**Visit note: hospital group and two school districts**

Their cleaners now fog rooms with hand units, at night and in masks. They want a self-driving indoor robot that mists rooms with disinfectant on its own. We expect to sell 200 a year.

- **Liquid:** weak hypochlorous acid or dilute peroxide. It carries 16 litres, so that it is filled once a day, from canisters, at a filling height of no more than 0.9 m.
- **Mist:** at least 1.8 litres an hour, sent out all round, at 1.1 m above the floor or higher, to clear beds and desks.
- **Size:** no more than 600 mm across as it turns on the spot, and 1,500 mm tall. Empty, no more than 55 kg, for two people to lift.
- **Driving:** 0.3 m/s at work and at least 0.7 m/s between wards. Vinyl floors, low door strips, ramps up to 8 degrees. It must notice stairs in time.
- **Running time:** 4 hours on a charge.
- **Charging:** on our present dock, which gives 29.4 V at 8 A through two rows of three contacts. They are 26 mm apart and 88 and 110 mm above the floor, with an infrared beacon at 134 mm.
- **Safety:** emergency stop to ISO 13850. If power fails at top speed it stops within 0.3 m and stays put, even on a ramp. Staff must still be able to push a dead robot clear with 50 N.
- **Leaks:** a leak or spill may end on the floor, never in the electrics.
- **Cleaning:** whatever makes the mist must be reachable from above, and all liquid must drain without tipping the robot.

**Money:** factory cost under €4,500, and no more than €40,000 for all tooling.

**Who makes it:** we have a general machine shop, a sheet-metal shop and an assembly hall. Within a day's drive there are suppliers for castings, plastics moulding and forming, printing, springs, electronics and coating.

---

## What the numbers ask for

I allow 48.4 kg empty, so the full robot is about 64.4 kg, or 630 N.

- **Ramp:** 630 N × sin 8° × 0.07 m / 2 = 3.1 N m at each 140 mm wheel, plus rolling drag.
- **Power failure:** the brakes must stop 64 kg from top speed and then hold the same 3.1 N m.
- **Energy:** 190 W for 4 h is 760 Wh. The dock's 29.4 V fits seven lithium cells in series, so 25.9 V × 35 Ah = 906 Wh.
- **Mist:** a 30 W piezo disc gives about 0.5 L/h. Three fall short of 1.8 L/h, so there are four.

## Main choices

| Question | Chosen | Rejected | Why it loses |
|---|---|---|---|
| Wheels | two drive wheels at the sides, castors front and rear, on a rocker | the same wheels on a rigid frame | at the foot of an 8° ramp the castors bridge the drive wheels, which hang 14 mm up |
| Drive | hub motors | geared motors inboard | only 26 mm lies between axle end and battery |
| Mist | piezo discs and a blower | air nozzles | a compressor, its noise, and fine orifices that clog |
| Tank | over the mist basin, feeding by gravity | under it, with a pump | the centre of mass drops, but a wetted pump is added |
| Shells | vacuum forming | injection moulding | moulds for half shells 575 mm tall would use up the €40,000 |

## Keeping four wheels on a ramp

The front castor and both drive wheels share a rocker that pivots 70 mm ahead of the axle. The castors trail 23 mm, so they touch the floor 177 mm ahead and 223 mm behind. At the ramp's foot the rocker tilts 8° and the body atan(70 × tan 8° / 293) = 1.9°. The swing is 6.1°, and the buffers allow 6.9°.

Under braking the body wants to lift its rear castor. With the centre of mass of the body, less the rocker, estimated at 370 mm, that starts at 9.81 × 70 / (370 − 83.5) = 2.4 m/s². Two 20 N springs, 130 mm behind the pivot, add 5 N m. Two friction stays add 90 N × 0.35 × 2 faces × 73 mm × 2 = 9 N m and damp the swing. Together, on a body of about 56 kg, they raise the limit to about 3.3 m/s²; the brakes give 2.2.

| Axis | Needs | Has |
|---|---|---|
| Drive wheel | 3.1 N m plus drag | 5 N m rated, 10 peak |
| Wheel brake | 3.1 N m | 5 N m, spring-applied |
| Rocker pivot | about 280 N each, braking | 12 mm shoulder screw in two plastic bushes, about 1 MPa |
| Front castor | 190 N standing, about 300 N braking | rated 40 kg |
| Feed solenoid | 0.04 N of liquid on a 4 mm seat | 4 N |

Each brake has a hand release, pulled by a knob at the back of the skirt. Pulled knobs lock, so a full robot then runs off down an 8° ramp: one lever that sets both brakes when let go must replace them, its place to be worked out.

## From tank to mist

The tank is a ring, so the mist rises through its middle and the load stays central. Lifting the tank shuts a check valve in its outlet. Below that, a normally closed solenoid valve opens only while the robot mists. A float valve then holds the level over the discs. A full tank pushes its ball with 0.05 N, which costs the 36 mm float about 5 mm of extra depth.

If the float valve leaks, a second float closes the solenoid valve. After that an overflow leads to a drip tray and a pipe to the floor. The plate under the tank is sealed to the shell, and its spills take the same way.

The blower should give about 31 m³/h, still to be measured. Air then rises round the baffle at 0.0086 m³/s / 0.0167 m² = 0.5 m/s, slow enough for coarse drops to fall back. It leaves the 2.5 mm slit round the 250 mm head at 4.4 m/s. The blower draws through its own filter, so it draws no air past the electrics.

## Materials and processes at 200 a year

| Pieces | Material | Process | What it asks of the shape |
|---|---|---|---|
| Skirt, body halves, head | ABS, 3 mm | vacuum forming, routing | draft; the waisted body splits into two halves |
| Tank | HDPE | rotational moulding | even 4 mm wall, draft both ways from the girth |
| Basin, hood, valve body, feed socket, glides | PP | turning from pipe and rod, some milling | round forms, welded joints |
| Mast | PVC pipe, 63 mm | turning | only the ends are cut |
| Floor and payload plates, rocker beam | S235 steel | laser cutting, powder coating | flat blanks |
| Top and tank plates | 6061 aluminium | laser cutting, a milled seal groove in the tank plate | flat, 6 mm |
| Carriers, pivot pillars | 6061 aluminium | milling | sawn from flat bar |
| Air duct, intake grille, lid | PA12 | powder printing | free form, no tool |

Motor sets, brakes, castors, lidar, battery, wheel driver, computer, blower, valve cartridges and couplings are bought.

## Seeing stairs and stopping

The lidar scans through an open slot between skirt and body, and only four posts break its view. Four cliff sensors look down through the same slot. The forward pair meets the floor 280 mm ahead of the front castor. At 110 rpm the robot does 0.81 m/s, and the brakes give 2 × 5 / 0.07 / 64.4 = 2.2 m/s². On the level it stops in 0.15 m, or 0.23 m with 0.1 s to react.

Down an 8° ramp only 2.22 − 9.81 × sin 8° = 0.85 m/s² is left, and top speed would take about 0.6 m. So the controller must keep the robot to 0.3 m/s down ramps and near stairs, by its map, and slow it before they begin; this control is still to be written and tested. On the ramp 0.3 m/s grows to 0.44 in the 0.1 s, and the robot stops in 0.04 + 0.44² / (2 × 0.85) = 0.15 m.

## Cables, building and service

One power and one signal cable join base and sprayer, rising through sealed grommets in line with the rear post, where the lidar is blind anyway. Leads to the rocker have 30 mm of slack. No leads run to the mast or the tank.

Build the base first, then skirt and light plate. Wheels, computer, rocker beam, rear bridge and glides go in from below. The payload plate, the finished basin unit, the shell, tank, deck, mast and head follow from above. The battery comes last, from below, and plugs itself in.

To reach the discs, pull off head and mast, undo four deck screws, lift out the tank, then undo three screws and lift out the hood. Basin and tank drain through two self-closing couplings behind plugs in the shell.

## Check against the brief

| Target | Verdict |
|---|---|
| 600 mm across, 1,500 tall | met: about 535 over the release knobs, 561 with them pulled; the lever that replaces them must keep within 600; 1,335 tall |
| 55 kg empty | 48.4 kg estimated; to be weighed |
| 16 L, filled at 0.9 m | height met: deck at 785 mm; 16.2 L to the brim is too close for a moulded tank, which must grow taller (see weak spots) |
| 1.8 L/h | about 2 L/h from four discs; to be tested |
| All round, at 1.1 m | met: ring slit at 1,290 mm |
| 0.7 m/s | met: 0.81 m/s, but 0.3 down ramps and near stairs |
| 8° ramp | met for torque, holding brakes and swing |
| Low door strips | 10 mm missed from a standstill, by calculation; lower ones to be tested |
| Stairs | 0.23 m to stop on the level, 0.28 m of warning; to be tested. Closing the brakes takes the 0.1 s, which leaves 0.06 s for sensing at top speed. Near stairs on its map it must keep to 0.3 m/s; then it stops in 0.05 m and has over 0.7 s for sensing |
| 4 h | met with a new battery: 906 / 190 = 4.8 h, on the estimated 190 W. Worn to 80% it gives 3.8 h, so a larger pack, or the capacity at which it is replaced, must be settled |
| Dock | met: studs and receiver at the given places |
| Stop within 0.3 m and stay put | met on the level by calculation: 0.23 m, with 0.1 s for the brakes to close; they also hold on the ramp. The 143 N of braking asks a grip of 0.45 of the tyres, to be measured on vinyl damp with mist. Down an 8° ramp top speed would take about 0.6 m, so it must keep to 0.3 m/s there, and stops in 0.15 m by calculation |
| Push with 50 N | about 20 N on the level at 3% drag, to be tested; missed up an 8° ramp, which asks about 107 N. Drained, it asks about 80 N, or 40 N each of two people: is that enough on ramps? |
| ISO 13850 | button at 728 mm, two contacts, a relay each; the white shell behind it still needs a yellow ring; to be assessed |
| Leaks kept from the electrics | drained to the floor; to be tested |
| Cleaning and draining | access from above met; draining missed by a few millilitres, which stay in the disc wells and are wiped out: will that do? |
| €4,500 and €40,000 | not costed: parts, assembly and tooling need quotes before release; formed shells, stock pipe, laser-cut plates and printed ducts serve it |

**Weak spots**

- **Side push:** springs and stays aside, the drive wheels carry half the weight. An empty robot lifts one at 237 N × 195 / 785 = 59 N on the deck, a full one at 79 N. That comes with wheels set in a cross. The body then leans 4.6°, until the rocker meets its buffers. Four glides under the floor plate, between the wheels, are there to catch it if it tips further: toward a front corner they move the edge of its footing from 131 to 169 mm off the middle. Straight to the side the drive wheel stays the edge. The glides hang 18 mm over the floor, since the edge of an 8° ramp, crossed askew, asks for 101 × tan 8° = 14 mm there, and a 10 mm strip for as much. Pushes at deck and head need a test.
- **Door strips:** a 10 mm step asks about 250 N of the 50 mm front castor, and the tyres grip with about 190 N. Low strips need a test. Both castors need larger wheels; their size, and their room under the boards and inside the skirt, must be worked out, and the glides' height checked again with them. Then a 10 mm strip needs a test too: the drive wheels climb it only with a grip of √(70² − 60²) / 60 = 0.6, which is all that the 190 N allow for.
- **Tank:** 16 L leaves only 3 mm of air, and on an 8° ramp the liquid rises into the neck, under a vented cap. Tank and body need about 20 mm more height, which adds 1.3 L and puts the deck at 805 mm.
- **Corrosion:** the disc clamp, its screws and the check valve's spring are stainless steel in acid, and need a soak test.

You will not find the brake lever, the larger castors, the taller tank and body or the yellow ring in the model that follows. The lever and the push tests hold up its release, since people could get hurt; so do the castors, which reshape the base.

design.py (build123d, millimetres) builds the pieces and their assembly, and ends with product, the parts list, where each made piece names the folder of its shop programs. Its other words: bodies: what moves as one, the first standing still; joins: how the copies of a body hold; joints: a tree, each at 0 in the pose drawn; holds_by: the pair that keeps a setting, or hand, or load; stops: copies that meet at the end of a range; couples: gears, screws, belts and cables; rolls: how it runs on the floor; springs: their two ends; cables: drawn only; order: each copy with the way it comes from, and how far; show: about six seconds of the product at work; along: threaded on before the wire is fixed; in_place: wound, tied or threaded where it sits; carries: the load of its use; yearly: how many are made in a year; spec: the ratings, loads, sizes and flows of such a product; drives: what moves each axis; tools: tool points with their payload. Part 1 of 6:

FILE: design.py
"""Mobile disinfectant misting robot: a two-wheel chassis with a lidar slot, and an ultrasonic fogger in a vase-shaped body.

The face looks toward -y. Liquid falls from the tank through a solenoid valve and a float valve onto four piezo discs; a blower
draws filtered air, and drives the fog round a baffle, up the mast and out of the slit round the head.
"""

import functools
import math

from build123d import *


# ---- Outlines. A corner is (u, v), (u, v, radius) or (u, v, -chamfer).
WALL = 3  # all formed ABS shells
SKIRT_Z, SKIRT_TOP, LIP_Z, LIP_R = 35, 182, 170, 190
SKIRT = [(260, SKIRT_Z), (256, 122, 220), (229, SKIRT_TOP, 6), (216, SKIRT_TOP, 6), (209, LIP_Z, 3), (LIP_R, LIP_Z)]
BODY_Z, DECK_Z = 210, 785
BODY = [(223, BODY_Z), (233, 237, 130), (239, 326, 280), (189, 498, 500), (167, 668, 330), (210, DECK_Z)]
MAST_D, MAST_WALL = 63, 3  # 63 mm metric PVC pipe
HEAD_Z, HEAD_R, HEAD_RIM_Z, CROWN_Z = 1241, 125, 1290, 1335
MAST_TOP = HEAD_Z - 0.5  # the head stands on its collar, clear of the cone's trimmed edge
SLIT = 2.5  # fog outlet at the head's rim
CONE = [(34, HEAD_Z), (124, 1286, 6), (HEAD_R, HEAD_RIM_Z)]
DOME = [(HEAD_R, HEAD_RIM_Z + SLIT), (117, 1307, 40), (60, CROWN_Z, 210), (0, CROWN_Z)]

# ---- Ultrasonic pairs
SONAR_PITCH, SONAR_D, SONAR_HOLE, SONAR_CAN = 27, 20, 17, 14
SONAR_PROUD, SONAR_SINK = 3, 0.5
SONAR_BOX = (48, 22, 10)  # behind the shell
SKIRT_SONAR_Z, SKIRT_SONAR_ANGLES, NOSE_Z = 92, (-45, 0, 45), 380

# ---- Chassis
STEEL_T, ALU_T, SHEET_T = 4, 6, 2
FLOOR_T, FLOOR_R, FLOOR_TIP_R = 5, 252, 5
EDGE_BREAK = 0.3  # on both faces of the floor and payload plates; the smaller plates that a hand meets are tumbled
FLOOR_Z = SKIRT_Z + STEEL_T  # battery tray and castor bridge lie under it, flush with the skirt's edge
FLOOR_TOP = FLOOR_Z + FLOOR_T
BAR_D = 20  # pillars, posts and columns
PILLAR_H, PILLAR_X, PILLAR_Y = 117, 135, 95
TOP_Z, TOP_R = FLOOR_TOP + PILLAR_H, 208
TOP_FACE = TOP_Z + ALU_T
THREAD_DEEP = 14  # M6 in the ends of bars
# Openings in the floor: wheels, battery, computer, beam and bridge with their boards come out downward, with all covers on.
WINDOW_X, WINDOW_SIZE = 195, (68, 148)
BRAKE_WINDOW, AXLE_WINDOW = (144, 92), (118, 52)  # inner edge, length
BATTERY_WINDOW, BAY_FROM, BAY_W, BEAM_BAY_W = (196, 168), 110, 164, 300
SKIRT_SCREW_R = 199
# Glides between the wheels catch the robot if a push tips it. The edge of an 8 degree ramp, crossed askew, comes 14 mm closer to them, and so does a 10 mm strip.
GLIDE_APART, GLIDE_Z, GLIDE_D, GLIDE_BORE, GLIDE_SEAT = (392, 236), 18, 30, 10, 11

# ---- Lidar slot
POST_R, POST_H, POST_HOLE = 160, BODY_Z - TOP_FACE, 21
LIGHT_R, LIGHT_T, LIGHT_SCREW, LIGHT_HOLE = 227, 3, 60, 3.8
LIGHT_Z, LIGHT_FLAT_R = 187, 205  # the rim slopes outward under the body's edge, and sheds what drips from there
LIGHT = [(LIGHT_R, SKIRT_TOP + LIGHT_T), (LIGHT_FLAT_R, LIGHT_Z + LIGHT_T, 20), (0, LIGHT_Z + LIGHT_T)]
LED_R, LED_W, LED_T = 179, 10, 2
LIDAR_W, LIDAR_H, LIDAR_HEAD_D, LIDAR_HEAD_H, LIDAR_SCREW = 77, 18, 66, 20, 28
LIDAR_OPENING = (LIDAR_W + 2, 11)  # side, corner
GROMMET_HOLE = 30  # the widest plug passes
RISER_LEADS, THIN_LEAD_D = ((7, -3.7), (6, 4.5)), 4  # diameter and y of the power and the signal cable in their grommets; the leads of lidar and LED ring
RISER_AT, LED_LEAD_AT, LIDAR_LEAD_AT = (0, 131), (-68, 132), (-88, -112)  # cable holes

# ---- Hub motor, along its own z from the inboard face of the cover
WHEEL_D, WHEEL_X = 140, 172
AXLE_Z = WHEEL_D / 2
RIM_D, RIM_BORE, RIM_FROM, RIM_TO, TYRE_TO, HUB_D, HUB_TO = 120, 106, 4, 45, 43, 44, 54
STACK_FROM, STACK_TO, STATOR_D, YOKE_BORE, YOKE_D, AIR_GAP, TEETH, MAGNETS = 15, 35, 95, 60, 70, 0.5, 27, 30
COIL_OVER = 2.5
HALL, HALL_ANGLES = (1.5, 4, 3), (140, 180, 220)  # in slot mouths at the air gap, 240 electrical degrees apart
HALL_ARC_Z, HALL_ARC_T, HALL_ARC_R, HALL_ARC_SPAN = 11.3, 1, 40, 100
INNER_BEARING, INNER_BEARING_AT = (17, 22.8, 35, 10), 3  # 6003: bore, inner ring, outside, width
OUTER_BEARING, OUTER_BEARING_AT = (15, 20.4, 32, 9), 41  # 6002
TIGHT = 0.015  # M7 seats: the outer rings turn with the wheel
SEAL, SEAL_AT = (17, 30, 7), -5
AXLE_FROM, AXLE_FLAT_TO, AXLE_FLATS, AXLE_BORE, AXLE_BORE_TO = -51, -22, 14, 9, 22
COLLAR_D, COLLAR_FROM, SEAT_D, SEAT_FROM, SEAT_FLAT = 22, 13, 18, 28, 7.5
SEAT_PLAY, END_PLAY = 0.04, 0.2  # for the stator's retaining compound; the cover doesn't load the bearings
SEAT_R, SEAT_TO = (SEAT_D - SEAT_PLAY) / 2, OUTER_BEARING_AT - END_PLAY
LEAD_SLOT_W, LEAD_SLOT_FROM, LEAD_SLOT_TO = 8, 14, 27
LEAD_D, LEAD_BEND, LEAD_OUT = 5.5, 17, 24.5
SPIGOT_TO, COVER_BOSS_D, COVER_FROM, COVER_SCREW_R, RIM_SCREW_DEEP = 10, 40, -10, 56.5, 8
COVER_FLATS, COVER_FLATS_TO = 36, -3  # the square that turns the brake's disc
COVER_RING, COVER_RING_AT = (103, 2), 7  # O-ring: bore, cord
AXLE = [(0, AXLE_FROM), (INNER_BEARING[0] / 2, AXLE_FROM, -0.8), (INNER_BEARING[0] / 2, COLLAR_FROM), (COLLAR_D / 2, COLLAR_FROM, -0.3),
        (COLLAR_D / 2, SEAT_FROM, -0.3), (SEAT_R, SEAT_FROM), (SEAT_R, SEAT_TO, -0.3), (OUTER_BEARING[0] / 2, SEAT_TO),
        (OUTER_BEARING[0] / 2, OUTER_BEARING_AT + OUTER_BEARING[3], -0.8), (0, OUTER_BEARING_AT + OUTER_BEARING[3])]
RIM_OUTSIDE = [(RIM_D / 2, RIM_FROM, -0.5), (RIM_D / 2, TYRE_TO), (RIM_D / 2 + 2, TYRE_TO), (RIM_D / 2 + 2, RIM_TO, -0.5),
               (HUB_D / 2, RIM_TO, 2), (HUB_D / 2, HUB_TO, 3), (0, HUB_TO)]
RIM_INSIDE = [(RIM_BORE / 2, RIM_FROM, -0.8), (RIM_BORE / 2, STACK_TO), (RIM_BORE / 2 - 3, STACK_TO), (RIM_BORE / 2 - 3, OUTER_BEARING_AT),
              ((OUTER_BEARING[2] - TIGHT) / 2, OUTER_BEARING_AT, -0.5), ((OUTER_BEARING[2] - TIGHT) / 2, OUTER_BEARING_AT + OUTER_BEARING[3]),
              (13, OUTER_BEARING_AT + OUTER_BEARING[3]), (13, HUB_TO - 3), (0, HUB_TO - 3)]
COVER_OUTSIDE = [(COVER_BOSS_D / 2, COVER_FROM, -1), (COVER_BOSS_D / 2, 0, 1), (RIM_D / 2, 0, -0.5), (RIM_D / 2, RIM_FROM), (RIM_BORE / 2 - 0.03, RIM_FROM),
                 (RIM_BORE / 2 - 0.03, SPIGOT_TO, -0.5), (HUB_D / 2, SPIGOT_TO), (HUB_D / 2, COLLAR_FROM, -0.5)]
COVER_INSIDE = [((INNER_BEARING[2] - TIGHT) / 2, COLLAR_FROM, -0.5), ((INNER_BEARING[2] - TIGHT) / 2, INNER_BEARING_AT), (SEAL[1] / 2, INNER_BEARING_AT, -0.5),
                (SEAL[1] / 2, SEAL_AT), (11, SEAL_AT), (11, COVER_FROM)]

# ---- Spring-applied brake, along the hub motor's z
BRAKE_D, BRAKE_BORE, BRAKE_L, BRAKE_SCREW_R, BRAKE_THREAD = 84, 47, 18, 38, 8
BRAKE_DISC_D, BRAKE_DISC_AT, BRAKE_DISC_T, BRAKE_GAP, BRAKE_PLAY = 66, -9, 3, 0.1, 0.2
# Its hand release: a Bowden cable turns a lever on ball ramps, which lift the armature. A knob at the back of the skirt pulls it, and locks with a quarter turn.
LEVER_AT, LEVER_T, LEVER_W, LEVER_R, LEVER_RING, LEVER_SWING, LEVER_WINDOW, LEVER_LUG_Y = -14, 3, 8, 54, (26, 33), 15, 32, 26
RELEASE_ANGLE, RELEASE_Z, RELEASE_THREAD, RELEASE_L, RELEASE_STEM, RELEASE_FLANGE, RELEASE_KNOB, BOWDEN_D = 145, 130, 10, 30, (5, 24), (16, 3), (22, 15), 4
RELEASE_PULL = round(LEVER_R * math.radians(LEVER_SWING))

# ---- Rocker. Two carriers and a beam join both drive wheels to the front castor, and swing on the frame between them.
# With the rear castor, all four wheels keep their share of the weight on sills and ramps (the drive wheels about half), and the body can't lean sideways.
CARRIER_X, CARRIER_W, CARRIER_H, CARRIER_BELOW, CARRIER_FROM, CARRIER_TO = 133.5, 25, 40, 6.5, -170, 74
CAP_L, CAP_T, CAP_SCREWS, CAP_SCREW_DEEP = 40, 10, (14, 28), 13  # the cap bears on the axle, 0.5 clear of the carrier
AXLE_SLOT_W = INNER_BEARING[0] + 0.1
PIVOT_Y, PIVOT_Z = -70, AXLE_Z - CARRIER_BELOW + CARRIER_H / 2
PIVOT_D, PIVOT_L, PIVOT_THREAD, PIVOT_THREAD_L, PIVOT_NECK, PIVOT_HEAD = 12, 30, 10, 16, (7.9, 3), (18, 8, 6)  # ISO 7379
BUSH_D, BUSH_L, BUSH_FLANGE_D, BUSH_FLANGE_T, PIVOT_PLAY = 14, 12, 20, 1, 0.1
PIVOT_PILLAR, DOWEL_D, DOWEL_L, DOWEL_PITCH = (20, 40), 5, 12, 26
DOWEL_SLOT = (DOWEL_D + 1, DOWEL_D + 0.03)  # length, width: one dowel locates each pillar, and the other only clocks it
PIVOT_GRIP = CARRIER_W + 2 * (BUSH_FLANGE_T + PIVOT_PLAY)
PIVOT_X, PIVOT_SEAT = CARRIER_X - (PIVOT_GRIP + PIVOT_PILLAR[0]) / 2, PIVOT_L - PIVOT_GRIP  # the screw's shoulder is let into the pillar
BEAM_T, BEAM_FROM, BEAM_NOSE, BEAM_NOSE_W, BEAM_SCREW_YS, BEAM_SEAT_TO = 5, -115, -236, 144, (-128, -158), -113
BUFFER_D, BUFFER_T, BUFFER_Y, SWING = 20, 5, 38, 6.9  # the foot of an 8 degree ramp takes 6.1 degrees
BUFFER_Z = 2 * PIVOT_Z - FLOOR_TOP - BUFFER_T
STOP_POST_H = TOP_Z - BUFFER_Z - BUFFER_T
# A spring under each carrier's tail holds the body's back down, with 5 N m together. A friction stay on each nose damps the swing, with 9 N m together:
# the rear castor stays on the floor under the hardest braking that the tyres give.
SPRING_Y, SPRING_POCKET, SPRING_SEAT = 60, (21, 19), (15, 22)  # diameter, depth
ROCKER_SPRING, ROCKER_SPRING_L = (1.25, 14, 11, 60), AXLE_Z - CARRIER_BELOW + SPRING_SEAT[1] - FLOOR_TOP  # wire, outside, active coils, free length: 20 N as fitted
STAY_Y, STAY_Z, STAY_W, STAY_H, STAY_FOOT, STAY_T, STAY_BEND, STAY_SLOT, STAY_SCREWS = -143, 89, 30, 66, 32, 3, 4, (31, 11), (22, 8)
STAY_PIN_D, STAY_PIN_L, STAY_THREAD, STAY_THREAD_L, STAY_NECK, STAY_HEAD = 8, 25, 6, 11, (4.6, 2.6), (13, 5.5, 4)  # ISO 7379
FRICTION_D, FRICTION_T, STAY_WASHER = 22, 4, (16, 8.4, 1.6)
STAY_SPRING, STAY_SPRING_L = (1.6, 12.5, 3.5, 18.5), STAY_PIN_L - 2 * FRICTION_T - STAY_T - STAY_WASHER[2]  # 90 N as fitted

# ---- Cliff sensors. They look out and down through the lidar slot, and meet the floor 280 mm ahead of the leading castor, outside the wheels' tracks.
# From top speed the full robot stops in 230 mm, with 0.1 s to react; it works at 0.3 m/s, and then needs 50.
BARREL_D, BARREL_PITCH, BARREL_NUT = 12, 1, (18, 6)
CLIFF_ANGLE, CLIFF_DIP, CLIFF_L, CLIFF_PROUD, CLIFF_HOLE, CLIFF_NOTCH = 25, 35, 28, 13, 12.5, (188, 14)
CLIFF_R, CLIFF_W, CLIFF_FOOT, CLIFF_LEG, CLIFF_UP, CLIFF_SCREWS = 166, 34, 24, 31, 19, (15, 10)  # the bracket, from its bend

# ---- Castors, and the bridge that carries the rear one
CASTOR_Y = 200
CASTOR_D = 50  # wheel diameter
CASTOR_W = 20  # tread width
CASTOR_H = 70  # total height, floor to plate top
CASTOR_PL = 60  # plate length
CASTOR_PW = 60  # plate width
CASTOR_PT = 2  # plate thickness
CASTOR_HX = 48  # bolt holes apart, along the plate's length
CASTOR_HY = 48  # bolt holes apart, along its width
CASTOR_HOLE = 6.2  # bolt hole
CASTOR_OFF = 23  # axle behind the swivel axis
CASTOR_HUB = 25  # hub length, between the fork's legs
CASTOR_AXLE = 6  # axle bolt
CASTOR_T = 2  # fork sheet thickness
CASTOR_RACE = 40  # diameter of the swivel bearing
CASTOR_RH = 8  # height of the swivel bearing
BRIDGE_FROM, BRIDGE_TO, BRIDGE_NOSE, BRIDGE_NOSE_W = 112, 222, 236, 80
BRIDGE_SPAN, BRIDGE_W, BRIDGE_BEND, BRIDGE_SCREW_X, BRIDGE_SCREW_YS = 144, 208, 5, 94, (128, 206)
BRIDGE_TOP, BEAM_TOP = CASTOR_H + STEEL_T, CASTOR_H + BEAM_T

# ---- Battery and chassis electrics
BATTERY = (190, 160, 105)
BATTERY_HOLES, BATTERY_THREAD = (150, 120), 10
MATE_AT, MATE_SOCKET, MATE_LEAD_IN, MATE_PLAY = (30, 62), (24, 12, 10), 2, 0.4  # the battery plugs itself in as it is lifted home
MATE_FLANGE, MATE_HOLES = (44, 14, 3), 34
TRAY, TRAY_HOLES = (232, 172), (216, 72)
STANDOFF_H, STANDOFF_FLATS, BOARD_T, BOARD_CORNER = 10, 5.5, 1.6, 3
BAY_Y, BAY_HOLES, BAY_Z = 165, (112, 80), BRIDGE_TOP + STANDOFF_H
POWER_BOARD = (150, 100)
DRIVER_BASE, DRIVER_CASE = (124, 96, 3), (92, 96, 26)
COMPUTER, COMPUTER_Y, COMPUTER_HOLES, COMPUTER_EAR = (110, 90, 28), -157, (124, 70), (20, 12, 5)
# Mated plugs: length, width, height. XT60, XT30, and JST XH and PH by their number of ways.
XH_WAYS, PH_WAYS = (2, 3, 4, 5, 8), (2, 3, 4)
PLUGS = {"XT60": (15.6, 8.2, 24), "XT30": (10.2, 5.2, 20), **{f"XH{n}": (2.5 * n + 2.4, 5.8, 10) for n in XH_WAYS}, **{f"PH{n}": (2 * n + 1.9, 4.5, 8) for n in PH_WAYS}}
PLUG_PINS = {"XT60": (7.2, 4.5), "XT30": (5, 2.7)}  # pitch and hole of the heavy pins
# Sockets on the boards: plug, x, y, angle
POWER_SOCKETS = {"battery": ("XT60", 61, 22, 180), "driver": ("XT60", 61, -18, 180), "sprayer": ("XT60", 31, -35, 180), "charge": ("XT30", -10, 42, 0),
                 "signal": ("XH8", -22, -43, 0), "computer": ("XH4", -68, -22, 90), "sonar": ("XH4", -68, -5, 90), "dock": ("XH4", -35, 43, 0),
                 "light": ("XH2", -68, 10, 90), "jack": ("XH2", 31, 45, 0), "left brake": ("XH2", 70, 7, 90), "right brake": ("XH2", 70, -3, 90)}
# On the mist board, leads share a kind of plug only where volts and polarity match: supply and atomiser, blower and feed valve, tank sensor and sonar bus.
MIST_SOCKETS = {"supply": ("XT30", 16, 42, 90), "signal": ("XH8", -10, 53, 0), "atomiser": ("XT30", 24, -34, 0), "fan": ("XH2", 29, -14, 90),
                "basin": ("PH4", 29, 0, 90), "tank": ("XH4", 29, 14, 90), "sonar": ("XH4", 0, -53, 0), "stop": ("XH5", -29, 39, 90),
                "power": ("XH3", -29, 25, 90), "knob": ("PH3", -29, 11, 90), "speaker": ("PH2", -29, -4, 90), "feed": ("XH2", -29, -36, 90)}

# ---- Charging block at the back of the skirt
BLOCK_BACK, BLOCK_FACE, BLOCK_W, BLOCK_FROM, BLOCK_TO = 236, 258, 108, 78, 148
STUD_XS, STUD_ZS, STUD_BOSS_D, STUD_L = (-26, 0, 26), (88, 110), 16, 30
DOCK_EYE_Z, DOCK_EYE_D, DOCK_EYE_L, DOCK_BOSS_D, DOCK_FACE = 134, 16, 24, 22, 252
BLOCK_SCREW_Z, BLOCK_SCREW_ANGLE, BOSS_PLAY = 99, 10, 1
BUS_BAR = (72, 12, 1)
JACK_ANGLE, JACK_THREAD, JACK_L = 160, 8, 13  # for the hand charger
NUT_GAP, RELEASE_NUT_GAP = 0.1, 0.2  # a nut's corners bear on the curved skirt

# ---- Sprayer frame
PAYLOAD_R, PAYLOAD_TOP = 217, BODY_Z + STEEL_T
COLUMN_AT, TANK_PLATE_Z, TANK_PLATE_R = 106, 480, 177
COLUMN_H, WAIST_Z = TANK_PLATE_Z - PAYLOAD_TOP, TANK_PLATE_Z + ALU_T
SIDE_X, SIDE_HOLES, SIDE_Z = 165, (58, 108), PAYLOAD_TOP + STANDOFF_H
SIDE_BASE, ATOMISER_CASE, CONVERTER_CASE = (68, 118, 2), (60, 96, 44), (60, 96, 40)
MIST_BOARD, MIST_BOARD_Z = (70, 120), 400  # upright, behind the control panel
BRACKET_Y, BRACKET_W, BRACKET_Z, BRACKET_TO, BRACKET_SCREW = 114, 120, 364, 140, (40, 130)

# ---- Spills. The tank plate is sealed to the shell; it and the basin's overflow drain into the drip tray, and that through the chassis to the floor.
WAIST_SEAL, WAIST_SEAL_DEEP = (340, 2.5), 2
DRIP_AT, DRIP_T, DRIP_BOSS_H = (0, -8), 2, 20
DRIP_TRAY = [(127, 24), (121, 0, 6), (24, 0, 6), (12, DRIP_BOSS_H, 3), (0, DRIP_BOSS_H)]
PIPE_D, PIPE_WALL, PIPE_HOLE = 12, 1.5, 14
SPILL_AT, SPILL_Z, DOWN_PIPE_AT, DOWN_PIPE_Z = (-50, -112), 236, (0, 98), 32  # the down pipe stands in the rear post's lidar shadow
DOWN_PIPE_L, DRAIN_IN_TRAY = PAYLOAD_TOP + DRIP_T - DOWN_PIPE_Z, (0, DOWN_PIPE_AT[1] - DRIP_AT[1])
OVERFLOW_AT, OVERFLOW_D, OVERFLOW_WALL, OVERFLOW_FROM, OVERFLOW_TO = (60, -45), 14, 2, 305, 396  # it passes the open valve's 0.7 L/min with 4 mm of head
DUCKBILL_GRIP, DUCKBILL_L, DUCKBILL_WALL = 8, 18, 1.2

# ---- Atomising basin and hood. The hood lifts out with its baffle, and leaves the float valve and the discs open from above.
BASIN_D, BASIN_WALL, BASIN_SEAT_D, BASIN_SEAT_L = 225, 20.5, 188, 16  # DIN 8077 pipe, whose bore is 186.1 at most: both seats clean up
BASIN_Z, BASIN_FLOOR_T, BASIN_REBATE, BASIN_PLAY = 320, 25, 3, 0.3
BASIN_FLOOR_TOP = BASIN_Z + BASIN_FLOOR_T
BASIN_WALL_Z = BASIN_FLOOR_TOP - BASIN_REBATE
BASIN_SCREW_R, BASIN_SCREW_TURN, BASIN_SCREW_DEEP = 104, 15, 16
DISC_AT, DISC_D, DISC_T, DISC_SEAL_D, DISC_SEAL_T, DISC_SEAT_D, DISC_SEAT_DEEP, WELL_D = 26, 20, 1.5, 25, 6, 25, 5, 17
DISC_Z = BASIN_FLOOR_TOP - DISC_SEAT_DEEP / 2
CLAMP_W, CLAMP_SCREW_R, CLAMP_PILOT = 100, 42, (2.8, 13)
BASIN_SWITCH_AT, SWITCH_HOLE, SWITCH_POCKET_D, SWITCH_LAND = (-74, 0), 8.5, 20, 4
SWITCH_SEAL_T, SWITCH_SEAL_FITTED, SWITCH_STEM, SWITCH_FLOAT, SWITCH_FLOAT_ZS = 1.5, 1.2, 12, (18, 14), (17, 38)  # they trip 10 mm under and over the working level
INLET_Z, INLET_D, INLET_MOUTH_D, INLET_RING = 438, 50, 58, (46, 2.5)  # the mouth leads the ring in, all round the curved wall
TANK_Z = WAIST_Z + 8  # on the hood's flange
# Mast and head each sit in one ring, squeezed 12% and fitted with silicone grease: they pull out with about 50 N.
MAST_Z, MAST_FOOT_D, MAST_FOOT_L, MAST_FOOT_PLAY, MAST_PLAY = 498, 62.6, 40, 0.2, 0.6  # the foot is turned, since the pipe is up to 0.3 over size
SOCKET_D, SOCKET_TOP, MAST_RING, MAST_RING_Z = 78, 534, (62, 2.5), 524
HOOD_RING, HOOD_RING_Z, HOOD_SPIGOT_Z, HOOD_MOUTH_R, HOOD_SCREW_TURN = (183, 3), 473, 466, 88, 45
HOOD_SCREW_L, HOOD_SCREW_ROOM = 25, (5, 13)  # as jacks, two of them lift the hood 14.5: its ring leaves the seat at 8.5, and fingers get under its flange
HOOD_OUTSIDE = [((BASIN_SEAT_D - BASIN_PLAY) / 2, HOOD_SPIGOT_Z, -1), ((BASIN_SEAT_D - BASIN_PLAY) / 2, WAIST_Z), (BASIN_D / 2, WAIST_Z), (BASIN_D / 2, TANK_Z, -1),
                (SOCKET_D / 2, TANK_Z), (SOCKET_D / 2, SOCKET_TOP, -3)]
HOOD_INSIDE = [((MAST_FOOT_D + MAST_FOOT_PLAY) / 2, SOCKET_TOP, -1), ((MAST_FOOT_D + MAST_FOOT_PLAY) / 2, MAST_Z), (MAST_D / 2 - MAST_WALL, MAST_Z),
               (MAST_D / 2 - MAST_WALL, TANK_PLATE_Z), (HOOD_MOUTH_R, HOOD_SPIGOT_Z)]
# The baffle covers the fountains, and its tongue spreads the blower's jet. The air rises round it at 0.5 m/s, so that drops over 0.15 mm fall back.
BAFFLE_D, BAFFLE_Z, BAFFLE_T, TONGUE_X, TONGUE_W, TONGUE_Z, TONGUE_BEND = 112, 456, 3, 60, 50, 408, 5
BAFFLE_POST_D, BAFFLE_POST_R, HOOD_POCKET_Z = 10, 45, 482
# The peg is taller than the tank's outlet is long: the tank turns on it until it drops into place.
PEG_AT, PEG_FOOT_D, PEG_TOP_D, PEG_H, PEG_SHANK, PEG_PLAY = (0, 80), 24, 12, 28, (12, 8), 1.5
PEG = [(0, -PEG_SHANK[1]), (PEG_SHANK[0] / 2 - 0.05, -PEG_SHANK[1], -0.5), (PEG_SHANK[0] / 2 - 0.05, 0), (PEG_FOOT_D / 2, 0), (PEG_TOP_D / 2, PEG_H, 3), (0, PEG_H)]

# ---- Tank outlet and feed socket. The outlet's nose is the pilot that centres the tank, and its check valve shuts in the first 4 mm of lift.
# A solenoid valve in the socket is open only while the robot fogs, and shuts if the basin's high float rises.
FEED_AT, FEED_D, FEED_Z, FEED_TOP, FEED_FRONT, FEED_BACK, FEED_SCREW_X, FEED_SCREW_DEEP = (0, -130), 60, 396, 489, -26, 17, 24, 12
FEED_NECK_D, FEED_NECK_MOUTH, FEED_NECK_RING, FEED_NECK_RING_Z, FEED_PLAY = 34, 35.6, (30, 2.5), 483, 0.1
FEED_BORE, FEED_FLOOR_Z, FEED_LEAD_IN, DROP_D, DROP_Y = 24, 464, 3, 8, -7.5  # the drop leads past the solenoid's plunger to the tank's drain
FEED_OUTSIDE = [(FEED_D / 2, FEED_Z), (FEED_D / 2, TANK_PLATE_Z), ((FEED_NECK_D - FEED_PLAY) / 2, TANK_PLATE_Z), ((FEED_NECK_D - FEED_PLAY) / 2, FEED_TOP, -0.8)]
FEED_INSIDE = [(FEED_BORE / 2, FEED_TOP, -FEED_LEAD_IN), (FEED_BORE / 2, FEED_FLOOR_Z)]
OUTLET_D, OUTLET_Z, OUTLET_RING, OUTLET_RING_Z, OUTLET_FLANGE_D, OUTLET_FLANGE_T, OUTLET_HOLE = FEED_BORE - 0.2, 468, (20, 2.5), 476, 30, 4, 20
OUTLET = [(0, OUTLET_Z), (OUTLET_D / 2, OUTLET_Z, -FEED_LEAD_IN), (OUTLET_D / 2, TANK_Z - OUTLET_FLANGE_T), (OUTLET_FLANGE_D / 2, TANK_Z - OUTLET_FLANGE_T, -0.5),
          (OUTLET_FLANGE_D / 2, TANK_Z), (OUTLET_HOLE / 2 - 0.05, TANK_Z), (OUTLET_HOLE / 2 - 0.05, TANK_Z + 3.5, -0.5), (0, TANK_Z + 3.5)]
CHECK_D, CHECK_L, CHECK_SEAT, CHECK_BORE, CHECK_LIFT, CHECK_HUB, POPPET_D, POPPET_T, POPPET_STEM = 15, 20, (8, 3), 13, 4, (7, 2), 9.5, 2, 3
CHECK_SEAT_D = CHECK_D - 0.1
OPENER_D, OPENER_HOLE, OPENER_DEEP = 4, 3.9, 8  # the pin that holds the check valve open
OPENER_L = OUTLET_Z + CHECK_SEAT[1] + CHECK_LIFT - FEED_FLOOR_Z + OPENER_DEEP
SOLENOID_THREAD, SOLENOID_PITCH, SOLENOID_THREAD_L, SOLENOID_HEXAGON, COIL_D, COIL_L = 16, 1.5, 9, (22, 5), 26, 34
PLUNGER_D, PLUNGER_L, PLUNGER_LIFT, CAVITY_DEEP, CAVITY_TAP_DEEP, CAVITY_SEAT_D = 8, 38, 2, 24, 12, 4
FEED_PIPE_D, FEED_PIPE_BORE, FEED_PIPE_Z, FEED_PIPE_L, FEED_PIPE_RING, FEED_PIPE_RING_AT = 12, 5, 422, 44, (9, 2), 4.5
FEED_PIPE_SEAT, FEED_PIPE_MOUTH, FEED_PIPE_LEAD_IN = 10, 15, 0.6  # in the socket and in the float valve
FEED_PIPE_Y = FEED_AT[1] + FEED_BACK - FEED_PIPE_SEAT + 0.5

# ---- Float valve: it holds 36 to 40 mm of liquid over the discs. It plugs onto the feed pipe, and a pocket in the hood keeps it there.
VALVE_AT, VALVE_D, VALVE_Z, VALVE_TOP, VALVE_STUB_D = (0, -66), 44, 355, 434, 16
CAGE_D, VALVE_VENT_D, FLOAT_PIN_D, FLOAT_PIN_L, FLOAT_PIN_HOLE = 38, 8, 4, 43, 3.9
FLOAT_Z, FLOAT_D, FLOAT_H, FLOAT_WALL, FLOAT_LID_T, FLOAT_LIFT = 362, 36, 30, 1.5, 2, 4
BALL_D, BALL_SEAT_D, BALL_POCKET_D, BALL_POCKET_DEEP, BALL_BOSS_D, BALL_BOSS_H = 6, 5.5, 5.6, 3.5, 10, 2
BALL_Z = FLOAT_Z + FLOAT_H + FLOAT_LID_T + BALL_BOSS_H - BALL_POCKET_DEEP + BALL_D / 2
SEAT_Z, ORIFICE_D = round(BALL_Z + FLOAT_LIFT + BALL_D / math.sqrt(2) - BALL_SEAT_D / 2, 1), 3  # the mouth of a 90 degree cone
VALVE = [(0, VALVE_Z), (VALVE_D / 2, VALVE_Z, -1), (VALVE_D / 2, VALVE_TOP, -1), (VALVE_STUB_D / 2 - 0.1, VALVE_TOP), (VALVE_STUB_D / 2 - 0.1, HOOD_POCKET_Z - 1, -2), (0, HOOD_POCKET_Z - 1)]

# ---- Drains of basin and tank: self-closing couplings on a bracket inside the shell, behind two blanking plugs. Only the drain hose's socket opens them.
PIPE_THREAD, PIPE_PITCH, DRAIN_CORE, DRAIN_TAP_DEEP, DRAIN_CORE_DEEP = 13.157, 1.337, 11.8, 11, 14  # G1/4
DRAIN_ANGLE, DRAIN_R, DRAIN_Z, DRAIN_APART, DRAIN_PORT_R, DRAIN_HOLE = 135, 194, 254, 46, 72, 30
DRAIN_W, DRAIN_FOOT, DRAIN_LEG, DRAIN_SCREWS = 72, 26, 56, (17, 6)  # the bracket, from its bend
TUBE_D, TUBE_BORE, TUBE_BEND, TUBE_IN = 10, 7, 40, 18
FITTING_FLATS, FITTING_H, FITTING_THREAD_L = 19, 24, 9
TAP_THREAD, TAP_PITCH, TAP_THREAD_L, TAP_HOLE, TAP_TAIL, TAP_NOSE, TAP_ROOM, TAP_SEAT, TAP_LIFT = 16, 1.5, 14, 16.5, (14, 30), (12, 22), 9, (6, 12), 3

FAN_X, FAN_Y, FAN_Z, FAN_T, FAN_WALL, FAN_INLET, FAN_WHEEL, FAN_HUB, FAN_BLADES = 126, 72, 420, 33, 1.5, 62, 72, 38, 24
FAN_MOUTH, FAN_MOUTH_XS = 47, (-54, 5)  # the blower's x points down
FAN_SCROLL = [(FAN_MOUTH_XS[1], -FAN_MOUTH), (FAN_MOUTH_XS[1], -40), (43, -40, 36), (43, FAN_MOUTH, 43), (FAN_MOUTH_XS[0], FAN_MOUTH, 47), (FAN_MOUTH_XS[0], -FAN_MOUTH)]
FAN_EARS, FAN_EAR_D, FAN_EAR_T = [(-43, 36), (35, -33)], 11, 20
DUCT_BACK_T, DUCT_WALL, DUCT_TO_Y, DUCT_BEND, DUCT_NOSE_X, DUCT_RING_X, DUCT_BORE = 8, 2.5, -28, 20, 92, 101, 43
DUCT_SCREWS, DUCT_BOSS, INSERT_D, INSERT_L = [(128, -16), (150, 15)], (12, 10), 5, 6

# ---- Air intake on the rear shell: a grille and filter in a tube that seals on the blower's eye, so that no air is drawn past the electrics.
INTAKE_D, INTAKE_WALL, INTAKE_HOLE, EYE_GASKET_T, EYE_GASKET_FITTED = 72, 1.6, 73, 5, 3.6
GRILLE_D, GRILLE_T, GRILLE_PLAY, GRILLE_SLOT, GRILLE_PITCH, GRILLE_SCREW_RISE = 110, 3, 0.3, 4, 6, 45
INTAKE_BORE, FILTER_D, FILTER_T = INTAKE_D - 2 * INTAKE_WALL, 70, 10

# ---- Tank, 16.2 L. It has no lead: a sensor in the tank plate feels the liquid through its floor.
TANK_WALL, TANK_R, TANK_H, TANK_DRAFT, PASSAGE_R = 4, 158, 250, 2.5, 39
TANK_SENSOR_AT, TANK_SENSOR_L, TANK_SENSOR_GAP = (-130, 0), 40, 0.5
HANDLE_Y, HANDLE_L, HANDLE_H, HANDLE_T, HANDLE_BAR, HANDLE_FOOT = -66, 130, 32, 15, 9, 18  # between the outlet and the middle
TANK_TOP, TANK_MID = TANK_Z + TANK_H, TANK_Z + TANK_H / 2
TANK = [(PASSAGE_R, TANK_MID), (PASSAGE_R + TANK_DRAFT, TANK_Z, 8), (TANK_R - TANK_DRAFT, TANK_Z, 10), (TANK_R, TANK_MID),
        (TANK_R - TANK_DRAFT, TANK_TOP, 10), (PASSAGE_R + TANK_DRAFT, TANK_TOP, 8)]
NECK_Y, NECK_D, NECK_H, NECK_PITCH, NECK_BORE = 110, 60, 30, 6, 46  # S60 x 6 canister thread
NECK_FLANGE_D, NECK_FLANGE_T, NECK_ROOT_D, NECK_THREAD_L, NECK_HOLE = 68, 3, 52, 20, 50
NECK = [(NECK_D / 2, NECK_H, -3), (NECK_D / 2, NECK_H - NECK_THREAD_L), (NECK_ROOT_D / 2, NECK_H - NECK_THREAD_L), (NECK_ROOT_D / 2, NECK_FLANGE_T),
        (NECK_FLANGE_D / 2, NECK_FLANGE_T), (NECK_FLANGE_D / 2, 0), (NECK_HOLE / 2 - 0.1, 0), (NECK_HOLE / 2 - 0.1, -TANK_WALL, -0.5)]
TANK_CAP_D, TANK_CAP_H, TANK_CAP_T = 68, 25, 3
NECK_THROAT, NECK_LEDGE_Z = 41, 20
STRAINER_D, STRAINER_L, STRAINER_RIM_D, STRAINER_RIM, STRAINER_WALL, STRAINER_GRIP = 40, 100, 45, 2, 1.2, (3, 8)  # a basket that hangs in the neck, and lifts out by its bar

# ---- Inside of the body shell
SEAM_GAP, GLUE_GAP = 0.4, 0.1
STRIP_W, STRIP_T, STRIP_FROM, STRIP_TO = 30, 2, 222, 764
RING_T, WAIST_RING_R, WAIST_SCREW_R, LEDGE_R, DECK_SCREW_R = 8, 159, 166, 180, 190
DECK_T, DECK_R = 5, 204.5
NOTCH_X, NOTCH_W, NOTCH_R = 180, STRIP_W + 8, 4  # in the waist ring, for the seam strips and the stop button's plug
STOP_LEAD_D, STOP_LEAD_X = 4, 182.5
LEDGE_Z = DECK_Z - DECK_T - RING_T
LID_W, LID_L, LID_Y, LID_CORNER, LID_PLAY, BEZEL_W, BEZEL_UNDER, LID_PIN_D, LID_PIN_L = 124, 96, 110, 8, 0.7, 7, 3, 2, 16
LID_PIN_DEEP, LID_PIN_EYE, LID_HEEL_GAP, LID_NOTCH_X = 10, 2.5, 2, 36
LID_HINGE, LID_REACH = (LID_L - DECK_T) / 2, LID_L - DECK_T / 2
LID_AXIS_Y, LID_AXIS_Z = LID_Y - LID_HINGE, DECK_Z - DECK_T / 2
# Open, the lid leans on the mast with its far edge.
LID_SWING = round(math.degrees(math.acos((MAST_D / 2 - LID_AXIS_Y) / math.hypot(LID_REACH, DECK_T / 2)) - math.atan2(DECK_T / 2, LID_REACH)), 1)

# ---- Control panel at the back
PANEL_Y, PANEL_Z, PANEL_TILT, PANEL_W, PANEL_H, PANEL_CORNER = 199, 380, 12, 150, 160, 12
RECESS_MARGIN, RECESS_DRAFT, HATCH_W, HATCH_H, HATCH_CORNER, PANEL_SCREWS, RIVET_HEAD_T = 6, 25, 126, 136, 22, (130, 140), 1
PANEL_FACE, RIVET_HOLE = RIVET_HEAD_T + SHEET_T, 6
BUTTON_AT, KNOB_AT, SPEAKER_AT = (0, 0), (42, 0), (38, -37)
SPEAKER_W, SPEAKER_HOLES = 40, 33
KNOB_D, KNOB_H, KNOB_FLUTES, KNOB_HOLLOW_D, KNOB_HOLLOW_H, KNOB_HUB_D = 20, 16, 20, 16, 2.5, 9.5
KNOB_BORE, KNOB_FLAT, KNOB_DEPTH, KNOB_MARK = 6, 4.5, 13, (1.2, 6, 0.4)

# ---- Stop button, on a boss under the rim at the back: ISO 13850 asks for 600 mm above the floor or more
STOP_Y, STOP_Z, STOP_BOSS_D, STOP_BOSS_L, SWITCH_BORE = 208, 728, 50, 45, 22.3
STOP_D, STOP_THREAD_L, STOP_COLLAR_D, STOP_COLLAR_H, STOP_STEM_D = 22, 13, 29.5, 11, 18
STOP_HEAD_D, STOP_HEAD_H, STOP_RISE, STOP_TRAVEL, STOP_ARROW_R = 40, 19, 39, 5, 7.5
STOP_NUT_D, STOP_NUT_H, STOP_DEEP, STOP_GLAND = 29, 6, 36, (8, 6)

# ---- Inside of the head
HEAD_HOLE_D, HEAD_SPIGOT_L, HEAD_BORE, FUNNEL_R = 62, 35, 48, 42
HEAD_SEAT_D, HEAD_SEAT_L = 58.4, 37  # bored, since the pipe's wall is up to 0.5 over size
HEAD_RING, HEAD_RING_Z = (54, 2.5), 1216
VANE_T, VANE_FROM, VANE_TO, VANE_COUNT = 4, 70, 108, 3
DRIP_RING_D, DRIP_RING_Z = 125, 1316  # what settles under the dome drips off this ring into the cone, and runs back down the mast

# ---- Standard fasteners
PITCH = {3: 0.5, 4: 0.7, 5: 0.8, 6: 1, 8: 1.25, 10: 1.5}
CLEAR = {3: 3.4, 4: 4.5, 5: 5.5, 6: 6.6}
BUTTON_HEAD = {3: (5.7, 1.65, 2), 4: (7.6, 2.2, 2.5), 5: (9.5, 2.75, 3), 6: (10.5, 3.3, 4)}  # ISO 7380: diameter, height, key
CAP_HEAD = {3: (5.5, 2.5), 4: (7, 3), 5: (8.5, 4), 6: (10, 5)}  # ISO 4762: diameter, key
LOCK_NUT = {3: (5.5, 2.4, 4), 5: (8, 4.7, 6.2), 6: (10, 5.2, 7)}  # ISO 10511: flats, height of the hexagon, height
SUNK_HEAD = 2.24  # ISO 10642: head over thread
GROOVE_W = {2: 2.6, 2.5: 3.3, 3: 4}  # O-ring grooves by cord

UP = (Align.CENTER, Align.CENTER, Align.MIN)
DOWN = (Align.CENTER, Align.CENTER, Align.MAX)


# ======== Sketch helpers

def stretches(corners, close=True):
    """The straights (a, b) and arcs (a, middle, b) along corners."""
    spots, legs = [Vector(c[0], c[1]) for c in corners], []
    for k, here in enumerate(spots):
        size = corners[k][2] if len(corners[k]) > 2 and (close or 0 < k < len(spots) - 1) else 0
        if not size:
            legs.append((here,))
            continue
        back, on = (spots[k - 1] - here).normalized(), (spots[(k + 1) % len(spots)] - here).normalized()
        half = math.acos(back.dot(on)) / 2
        if size < 0:
            legs.append((here - back * size, here - on * size))
        else:
            middle = here + (back + on).normalized() * (size / math.sin(half) - size)
            legs.append((here + back * size / math.tan(half), middle, here + on * size / math.tan(half)))
    out = []
    for leg, following in zip(legs, legs[1:] + [legs[0] if close else None]):
        if len(leg) > 1:
            out.append(leg)
        if following and (following[0] - leg[-1]).length > 1e-6:
            out.append((leg[-1], following[0]))
    return out


def section(corners, plane=Plane.XZ):
    """The closed sketch through corners."""
    with BuildSketch(plane) as sketch:
        with BuildLine():
            for leg in stretches(corners):
                Line(*leg) if len(leg) == 2 else ThreePointArc(*leg)
        make_face()
    return sketch.sketch


def inset(corners, by, close=False):
    """The same outline, moved to its left."""
    spots, out = [Vector(c[0], c[1]) for c in corners], []
    for k, here in enumerate(spots):
        come, go = (here - spots[k - 1]).normalized(), (spots[(k + 1) % len(spots)] - here).normalized()
        if not close:
            come, go = go if k == 0 else come, come if k == len(spots) - 1 else go
        moved = here + Vector(-come.Y - go.Y, come.X + go.X) * (by / (1 + come.dot(go)))
        radius = [corners[k][2] - by * math.copysign(1, come.cross(go).Z)] if len(corners[k]) > 2 else []
        out.append((moved.X, moved.Y, *radius))
    return out


def run_to(corners, first=None, last=None):
    """The outline with its end straights run on, or cut back, to the given heights."""
    def reach(end, near, z):
        return end if z is None else (end[0] + (near[0] - end[0]) * (z - end[1]) / (near[1] - end[1]), z)
    return [reach(corners[0], corners[1], first), *corners[1:-1], reach(corners[-1], corners[-2], last)]


def to_axis(corners):
    """The outline closed along the axis."""
    return [*([(0, corners[0][1])] if corners[0][0] > 1e-6 else []), *corners, *([(0, corners[-1][1])] if corners[-1][0] > 1e-6 else [])]


def crossing(corners, line):
    """Where an outline first meets an axis in its plane, and its direction there."""
    for leg in stretches(corners, close=False):
        edge = Edge.make_line(*leg) if len(leg) == 2 else Edge.make_three_point_arc(*leg)
        for point in edge.find_intersection_points(line):
            return point, edge.tangent_at(point)


def radius_at(corners, z):
    return crossing(corners, Axis((0, z, 0), (1, 0, 0)))[0].X


def height_at(corners, r):
    return crossing(corners, Axis((r, 0, 0), (0, 1, 0)))[0].Y


def on_skin(corners, z, angle=0):
    """A place on a shell, at an angle from the face: x runs round the shell, z points out of it."""
    point, way = crossing(corners, Axis((0, z, 0), (1, 0, 0)))
    return Rot(0, 0, angle) * Plane((0, -point.X, z), (1, 0, 0), (0, -way.Y, -way.X)).location


def grid(dx, dy, x=0, y=0):
    return [(x + i * dx / 2, y + j * dy / 2) for i in (1, -1) for j in (1, -1)]


def mirrored(x, y):
    return [(x, y), (-x, y)]


def circle(r, count, start=0):
    return [(r * math.cos(a), r * math.sin(a)) for a in (math.radians(start + 360 * k / count) for k in range(count))]

def drilled(d, deep):
    """The room of a blind hole below z = 0, with the drill's point."""
    with BuildPart() as hole:
        revolve(section([(0, 0), (d / 2, 0), (d / 2, -deep), (0, -deep - 0.3 * d)]), Axis.Z)
    return hole.part


def tapped(d, deep):
    """The room of a blind tapped hole below z = 0."""
    with BuildPart() as hole:
        add(drilled(d - PITCH[d], deep + 3 * PITCH[d]))
        Cylinder(d / 2, deep, align=DOWN)
        Cone(d / 2 - 0.6, d / 2 + 0.4, 1, align=DOWN)
    return hole.part


def groove(ring, z, inside=False):
    """The section of an O-ring's groove at height z, in a shaft or in a bore."""
    bore, cord = ring
    r, half = bore / 2 + cord * inside, GROOVE_W[cord] / 2
    out = r - cord if inside else r + cord
    return section([(r, z - half), (out, z - half), (out, z + half), (r, z + half)])


def hat(span, height, width, t, bend):
    """The corners of a bent hat section that stands on z = 0: inside span and height, width over the feet."""
    under = [(width / 2, 0), (span / 2, 0, bend + t), (span / 2, height, bend), (-span / 2, height, bend), (-span / 2, 0, bend + t), (-width / 2, 0)]
    return under + inset(under, -t)[::-1]


def bent_angle(foot, leg, width, t, bend, angle=90):
    """A sheet whose foot lies on z = 0 toward -x, and whose leg rises from the y axis."""
    under = [(-foot, 0), (0, 0, bend + t), circle(leg, 1, angle)[0]]
    with BuildPart() as sheet:
        extrude(section(under + inset(under, t)[::-1]), amount=width / 2, both=True)
    return sheet.part


def on_leg(up, y=0, angle=90):
    """A place on the outside of such a leg: x runs up it, z into the sheet."""
    return Rot(0, -angle, 0) * Pos(up, y)


def foot_holes(back, y):
    return [(-back, y), (-back, -y)]


def feet_on_plate(places, holes):
    """Where the screws of brackets' feet lie from above."""
    return [tuple((place * Pos(x, y)).position)[:2] for place in places for x, y in foot_holes(*holes)]


# ======== Hole patterns and places

PILLARS = mirrored(PILLAR_X, PILLAR_Y)
PIVOTS, BUFFERS = mirrored(PIVOT_X, PIVOT_Y), mirrored(CARRIER_X, BUFFER_Y)
DOWELS = [(x, y + side * DOWEL_PITCH / 2) for x, y in PIVOTS for side in (1, -1)]
DOWEL_HOLES, DOWEL_SLOTS = DOWELS[::2], DOWELS[1::2]
BEAM_SCREWS = [place for y in BEAM_SCREW_YS for place in mirrored(CARRIER_X, y)]
SPRING_SEATS = mirrored(CARRIER_X, SPRING_Y)
STAYS = [Pos(x, y, FLOOR_TOP) * Rot(0, 0, turn) for (x, y), turn in zip(mirrored(CARRIER_X + CARRIER_W / 2 + FRICTION_T, STAY_Y), (180, 0))]
CLIFF_ANGLES = (180 - CLIFF_ANGLE, 180 + CLIFF_ANGLE, -CLIFF_ANGLE, CLIFF_ANGLE)  # from the face, in the order of their bus
CLIFF_FEET, CLIFF_SEAT = [Rot(0, 0, angle - 90) * Pos(CLIFF_R, 0, PAYLOAD_TOP) for angle in CLIFF_ANGLES], on_leg(CLIFF_UP, angle=90 - CLIFF_DIP)
STAY_FOOT_SCREWS, CLIFF_FOOT_SCREWS = feet_on_plate(STAYS, STAY_SCREWS), feet_on_plate(CLIFF_FEET, CLIFF_SCREWS)
BRAKE_SCREWS = circle(BRAKE_SCREW_R, 3)
MATE_SCREWS = [(MATE_AT[0] + side * MATE_HOLES / 2, MATE_AT[1]) for side in (1, -1)]
POSTS = circle(POST_R, 4)
COLUMNS = grid(2 * COLUMN_AT, 2 * COLUMN_AT)
BRIDGE_SCREWS = [(side * BRIDGE_SCREW_X, y) for side in (1, -1) for y in BRIDGE_SCREW_YS]
CASTOR_SCREWS, BEAM_CASTOR_SCREWS = (grid(CASTOR_HX, CASTOR_HY, y=end * CASTOR_Y) for end in (1, -1))
TRAY_SCREWS, BATTERY_SCREWS = grid(*TRAY_HOLES), grid(*BATTERY_HOLES)
SPEAKER_SCREWS = grid(SPEAKER_HOLES, SPEAKER_HOLES, *SPEAKER_AT)
BAY_SCREWS, DRIVER_SCREWS = (grid(*BAY_HOLES, y=end * BAY_Y) for end in (1, -1))
SIDE_STANDOFFS = grid(*SIDE_HOLES, x=SIDE_X) + grid(*SIDE_HOLES, x=-SIDE_X)
SKIRT_SCREWS = circle(SKIRT_SCREW_R, 6, 30)
GLIDES = grid(*GLIDE_APART)
LIGHT_SCREWS = grid(2 * LIGHT_SCREW, 2 * LIGHT_SCREW)
LIDAR_SCREWS = grid(2 * LIDAR_SCREW, 2 * LIDAR_SCREW)
COMPUTER_SCREWS = grid(*COMPUTER_HOLES, y=COMPUTER_Y)
TOP_GROMMETS = [LED_LEAD_AT, LIDAR_LEAD_AT]
COVER_SCREWS = circle(COVER_SCREW_R, 6)
BASIN_SCREWS = circle(BASIN_SCREW_R, 6, BASIN_SCREW_TURN)
HOOD_SCREWS, JACK_SCREWS = circle(BASIN_SCREW_R, 3, HOOD_SCREW_TURN), mirrored(BASIN_SCREW_R, 0)
BAFFLE_POSTS = circle(BAFFLE_POST_R, 3, 90)
FEED_SCREWS = mirrored(FEED_SCREW_X, FEED_AT[1])
DRAIN_FOOT_AT = Rot(0, 0, DRAIN_ANGLE - 90) * Pos(DRAIN_R, 0, PAYLOAD_TOP)
DRAIN_FOOT_SCREWS = feet_on_plate([DRAIN_FOOT_AT], DRAIN_SCREWS)
DRAIN_SEATS = [on_leg(DRAIN_Z - PAYLOAD_TOP, side * DRAIN_APART / 2) for side in (1, -1)]  # basin, tank
DRAIN_PORT_AT = tuple((DRAIN_FOOT_AT * Pos(DRAIN_PORT_R - DRAIN_R, DRAIN_APART / 2)).position)[:2]
DRAIN_HOLES = [on_skin(BODY, DRAIN_Z, DRAIN_ANGLE + side * math.degrees(math.asin(DRAIN_APART / 2 / radius_at(BODY, DRAIN_Z)))) for side in (1, -1)]
INTAKE_ANGLE = 90 + math.degrees(math.asin(FAN_Y / radius_at(BODY, FAN_Z)))
INTAKE, *GRILLE_SCREWS = (on_skin(BODY, FAN_Z + rise, INTAKE_ANGLE) for rise in (0, GRILLE_SCREW_RISE, -GRILLE_SCREW_RISE))
BRACKET_SCREWS = mirrored(*BRACKET_SCREW)
DISCS = grid(2 * DISC_AT, 2 * DISC_AT)
CLAMP_SCREWS = [(0, 0), *circle(CLAMP_SCREW_R, 4)]
WAIST_SCREWS = circle(WAIST_SCREW_R, 6, 30)
DECK_SCREWS = circle(DECK_SCREW_R, 4, 45)
STUDS = [(x, z) for z in STUD_ZS for x in STUD_XS]
SONAR_EYES = [Pos(side * SONAR_PITCH / 2, 0, -SONAR_SINK) for side in (-1, 1)]
SKIRT_SONARS = [on_skin(SKIRT, SKIRT_SONAR_Z, angle) for angle in SKIRT_SONAR_ANGLES]
NOSE = on_skin(BODY, NOSE_Z)
BLOCK_SCREWS = [on_skin(SKIRT, BLOCK_SCREW_Z, 180 + side * BLOCK_SCREW_ANGLE) for side in (-1, 1)]
JACK = on_skin(SKIRT, BLOCK_SCREW_Z, JACK_ANGLE)
RELEASES = [on_skin(SKIRT, RELEASE_Z, side * RELEASE_ANGLE) for side in (1, -1)]
BACKWARD, FLIP = Rot(-90, 0, 0), Rot(180, 0, 0)  # z toward the back, z downward
PANEL = Pos(0, PANEL_Y, PANEL_Z) * Rot(PANEL_TILT, 0, 0) * Rot(0, 0, 180) * Rot(90, 0, 0)  # z out of the recess, y upward
STOP = Pos(0, STOP_Y, STOP_Z) * BACKWARD
BRACKET = Plane((0, BRACKET_Y + SHEET_T, MIST_BOARD_Z), (0, 0, -1), (0, 1, 0)).location  # z toward the back, x downward
FAN = Pos(FAN_X, FAN_Y, FAN_Z) * Rot(0, 90, 0)
EYE = FAN * Pos(0, 0, FAN_T + EYE_GASKET_FITTED)  # the inner end of the intake
SOLENOID = Pos(0, FEED_FRONT, FEED_PIPE_Z) * Rot(90, 0, 0)  # on the feed socket, z toward the face
BODY_INSIDE = run_to(inset(BODY, WALL), BODY_Z, DECK_Z)
STRIP_OUTSIDE, STRIP_INSIDE = (run_to(inset(BODY_INSIDE, by), BODY_Z, DECK_Z) for by in (GLUE_GAP, GLUE_GAP + STRIP_T))
CONE_INSIDE = run_to(inset(CONE, WALL), HEAD_Z, HEAD_RIM_Z)
DOME_INSIDE = run_to(inset(DOME, WALL), HEAD_RIM_Z + SLIT)
FUNNEL_Z = height_at(CONE_INSIDE, FUNNEL_R)
DRIP_RING_TOP = [(r, height_at(DOME_INSIDE, r) - GLUE_GAP) for r in (DRIP_RING_D / 2, DRIP_RING_D / 2 - WALL)]
HEAD_COLLAR = [(HEAD_BORE / 2, HEAD_Z - HEAD_SPIGOT_L), (HEAD_SEAT_D / 2 - 0.15, HEAD_Z - HEAD_SPIGOT_L, -1.5), (HEAD_SEAT_D / 2 - 0.15, MAST_TOP),
               (HEAD_HOLE_D / 2 - 0.1, MAST_TOP), (HEAD_HOLE_D / 2 - 0.1, height_at(CONE_INSIDE, HEAD_HOLE_D / 2 - 0.1)), (FUNNEL_R, FUNNEL_Z),
               (FUNNEL_R, FUNNEL_Z + 1.5), (FUNNEL_R - 2, FUNNEL_Z + 1.5), (HEAD_BORE / 2, HEAD_Z + 1)]


# ======== Chassis

def make_floor_plate():
    with BuildPart() as plate:
        with BuildSketch() as outline:
            Circle(FLOOR_R)
            RectangleRounded(*BATTERY_WINDOW, 4, mode=Mode.SUBTRACT)
            with PolarLocations(WINDOW_X, 2):
                RectangleRounded(*WINDOW_SIZE, 10, mode=Mode.SUBTRACT)
            for edge, length in (BRAKE_WINDOW, AXLE_WINDOW):
                with PolarLocations((edge + WINDOW_X) / 2, 2):
                    RectangleRounded(WINDOW_X - edge, length, 4, mode=Mode.SUBTRACT)
            for end, width in ((1, BAY_W), (-1, BEAM_BAY_W)):
                with Locations((0, end * FLOOR_R)):
                    RectangleRounded(width, 2 * (FLOOR_R - BAY_FROM), 4, mode=Mode.SUBTRACT)
            fillet(outline.vertices().sort_by(lambda corner: abs(corner.Y))[-4:], FLOOR_TIP_R)
        extrude(amount=FLOOR_T)
        with Locations(*PILLARS):
            Hole(CLEAR[6] / 2)
        with Locations(*[Pos(x, y) * FLIP for x, y in PIVOTS]):  # above the battery tray
            CounterSinkHole(CLEAR[6] / 2, SUNK_HEAD * 6 / 2, counter_sink_angle=90)
        with Locations(*DOWEL_HOLES):
            Hole(DOWEL_D / 2)
        with BuildSketch():
            with Locations(*DOWEL_SLOTS):
                SlotOverall(*DOWEL_SLOT, rotation=90)
        extrude(amount=FLOOR_T, mode=Mode.SUBTRACT)
        with Locations(DOWN_PIPE_AT):
            Hole(PIPE_HOLE / 2)
        with Locations(*BRIDGE_SCREWS, *TRAY_SCREWS, *STAY_FOOT_SCREWS, *GLIDES):  # M5
            Hole(5 / 2)
        with Locations(*SPRING_SEATS):  # M6: a screw's head centres each spring
            Hole(6 / 2)
    return plate.part


def make_glide():
    """Its top is z = 0; the screw's head lies well inside the sliding face."""
    bottom, hole, bore = GLIDE_Z - FLOOR_Z, CLEAR[5] / 2, GLIDE_BORE / 2
    with BuildPart() as glide:
        revolve(section([(hole, 0), (GLIDE_D / 2, 0), (GLIDE_D / 2, bottom, 5), (bore, bottom), (bore, -GLIDE_SEAT), (hole, -GLIDE_SEAT)]), Axis.Z)
    return glide.part


def make_castor_bridge():
    with BuildPart() as bridge:
        profile = section(hat(BRIDGE_SPAN, CASTOR_H - SKIRT_Z, BRIDGE_W, STEEL_T, BRIDGE_BEND), Plane.XZ.offset(-BRIDGE_FROM))
        extrude(profile, amount=BRIDGE_TO - BRIDGE_FROM, dir=(0, 1, 0))
        nose, root = BRIDGE_NOSE_W / 2, BRIDGE_NOSE_W / 2 + BRIDGE_NOSE - BRIDGE_TO
        extrude(section([(root, BRIDGE_TO), (nose, BRIDGE_NOSE), (-nose, BRIDGE_NOSE), (-root, BRIDGE_TO)], Plane.XY.offset(CASTOR_H - SKIRT_Z)), amount=STEEL_T, dir=(0, 0, 1))
        with Locations(*[Pos(x, y) * FLIP for x, y in BRIDGE_SCREWS]):
            CounterSinkHole(CLEAR[5] / 2, SUNK_HEAD * 5 / 2, counter_sink_angle=90)
        with Locations(*CASTOR_SCREWS):
            Hole(CLEAR[6] / 2)
        with Locations(*BAY_SCREWS):  # M3
            Hole(3 / 2)
    return bridge.part
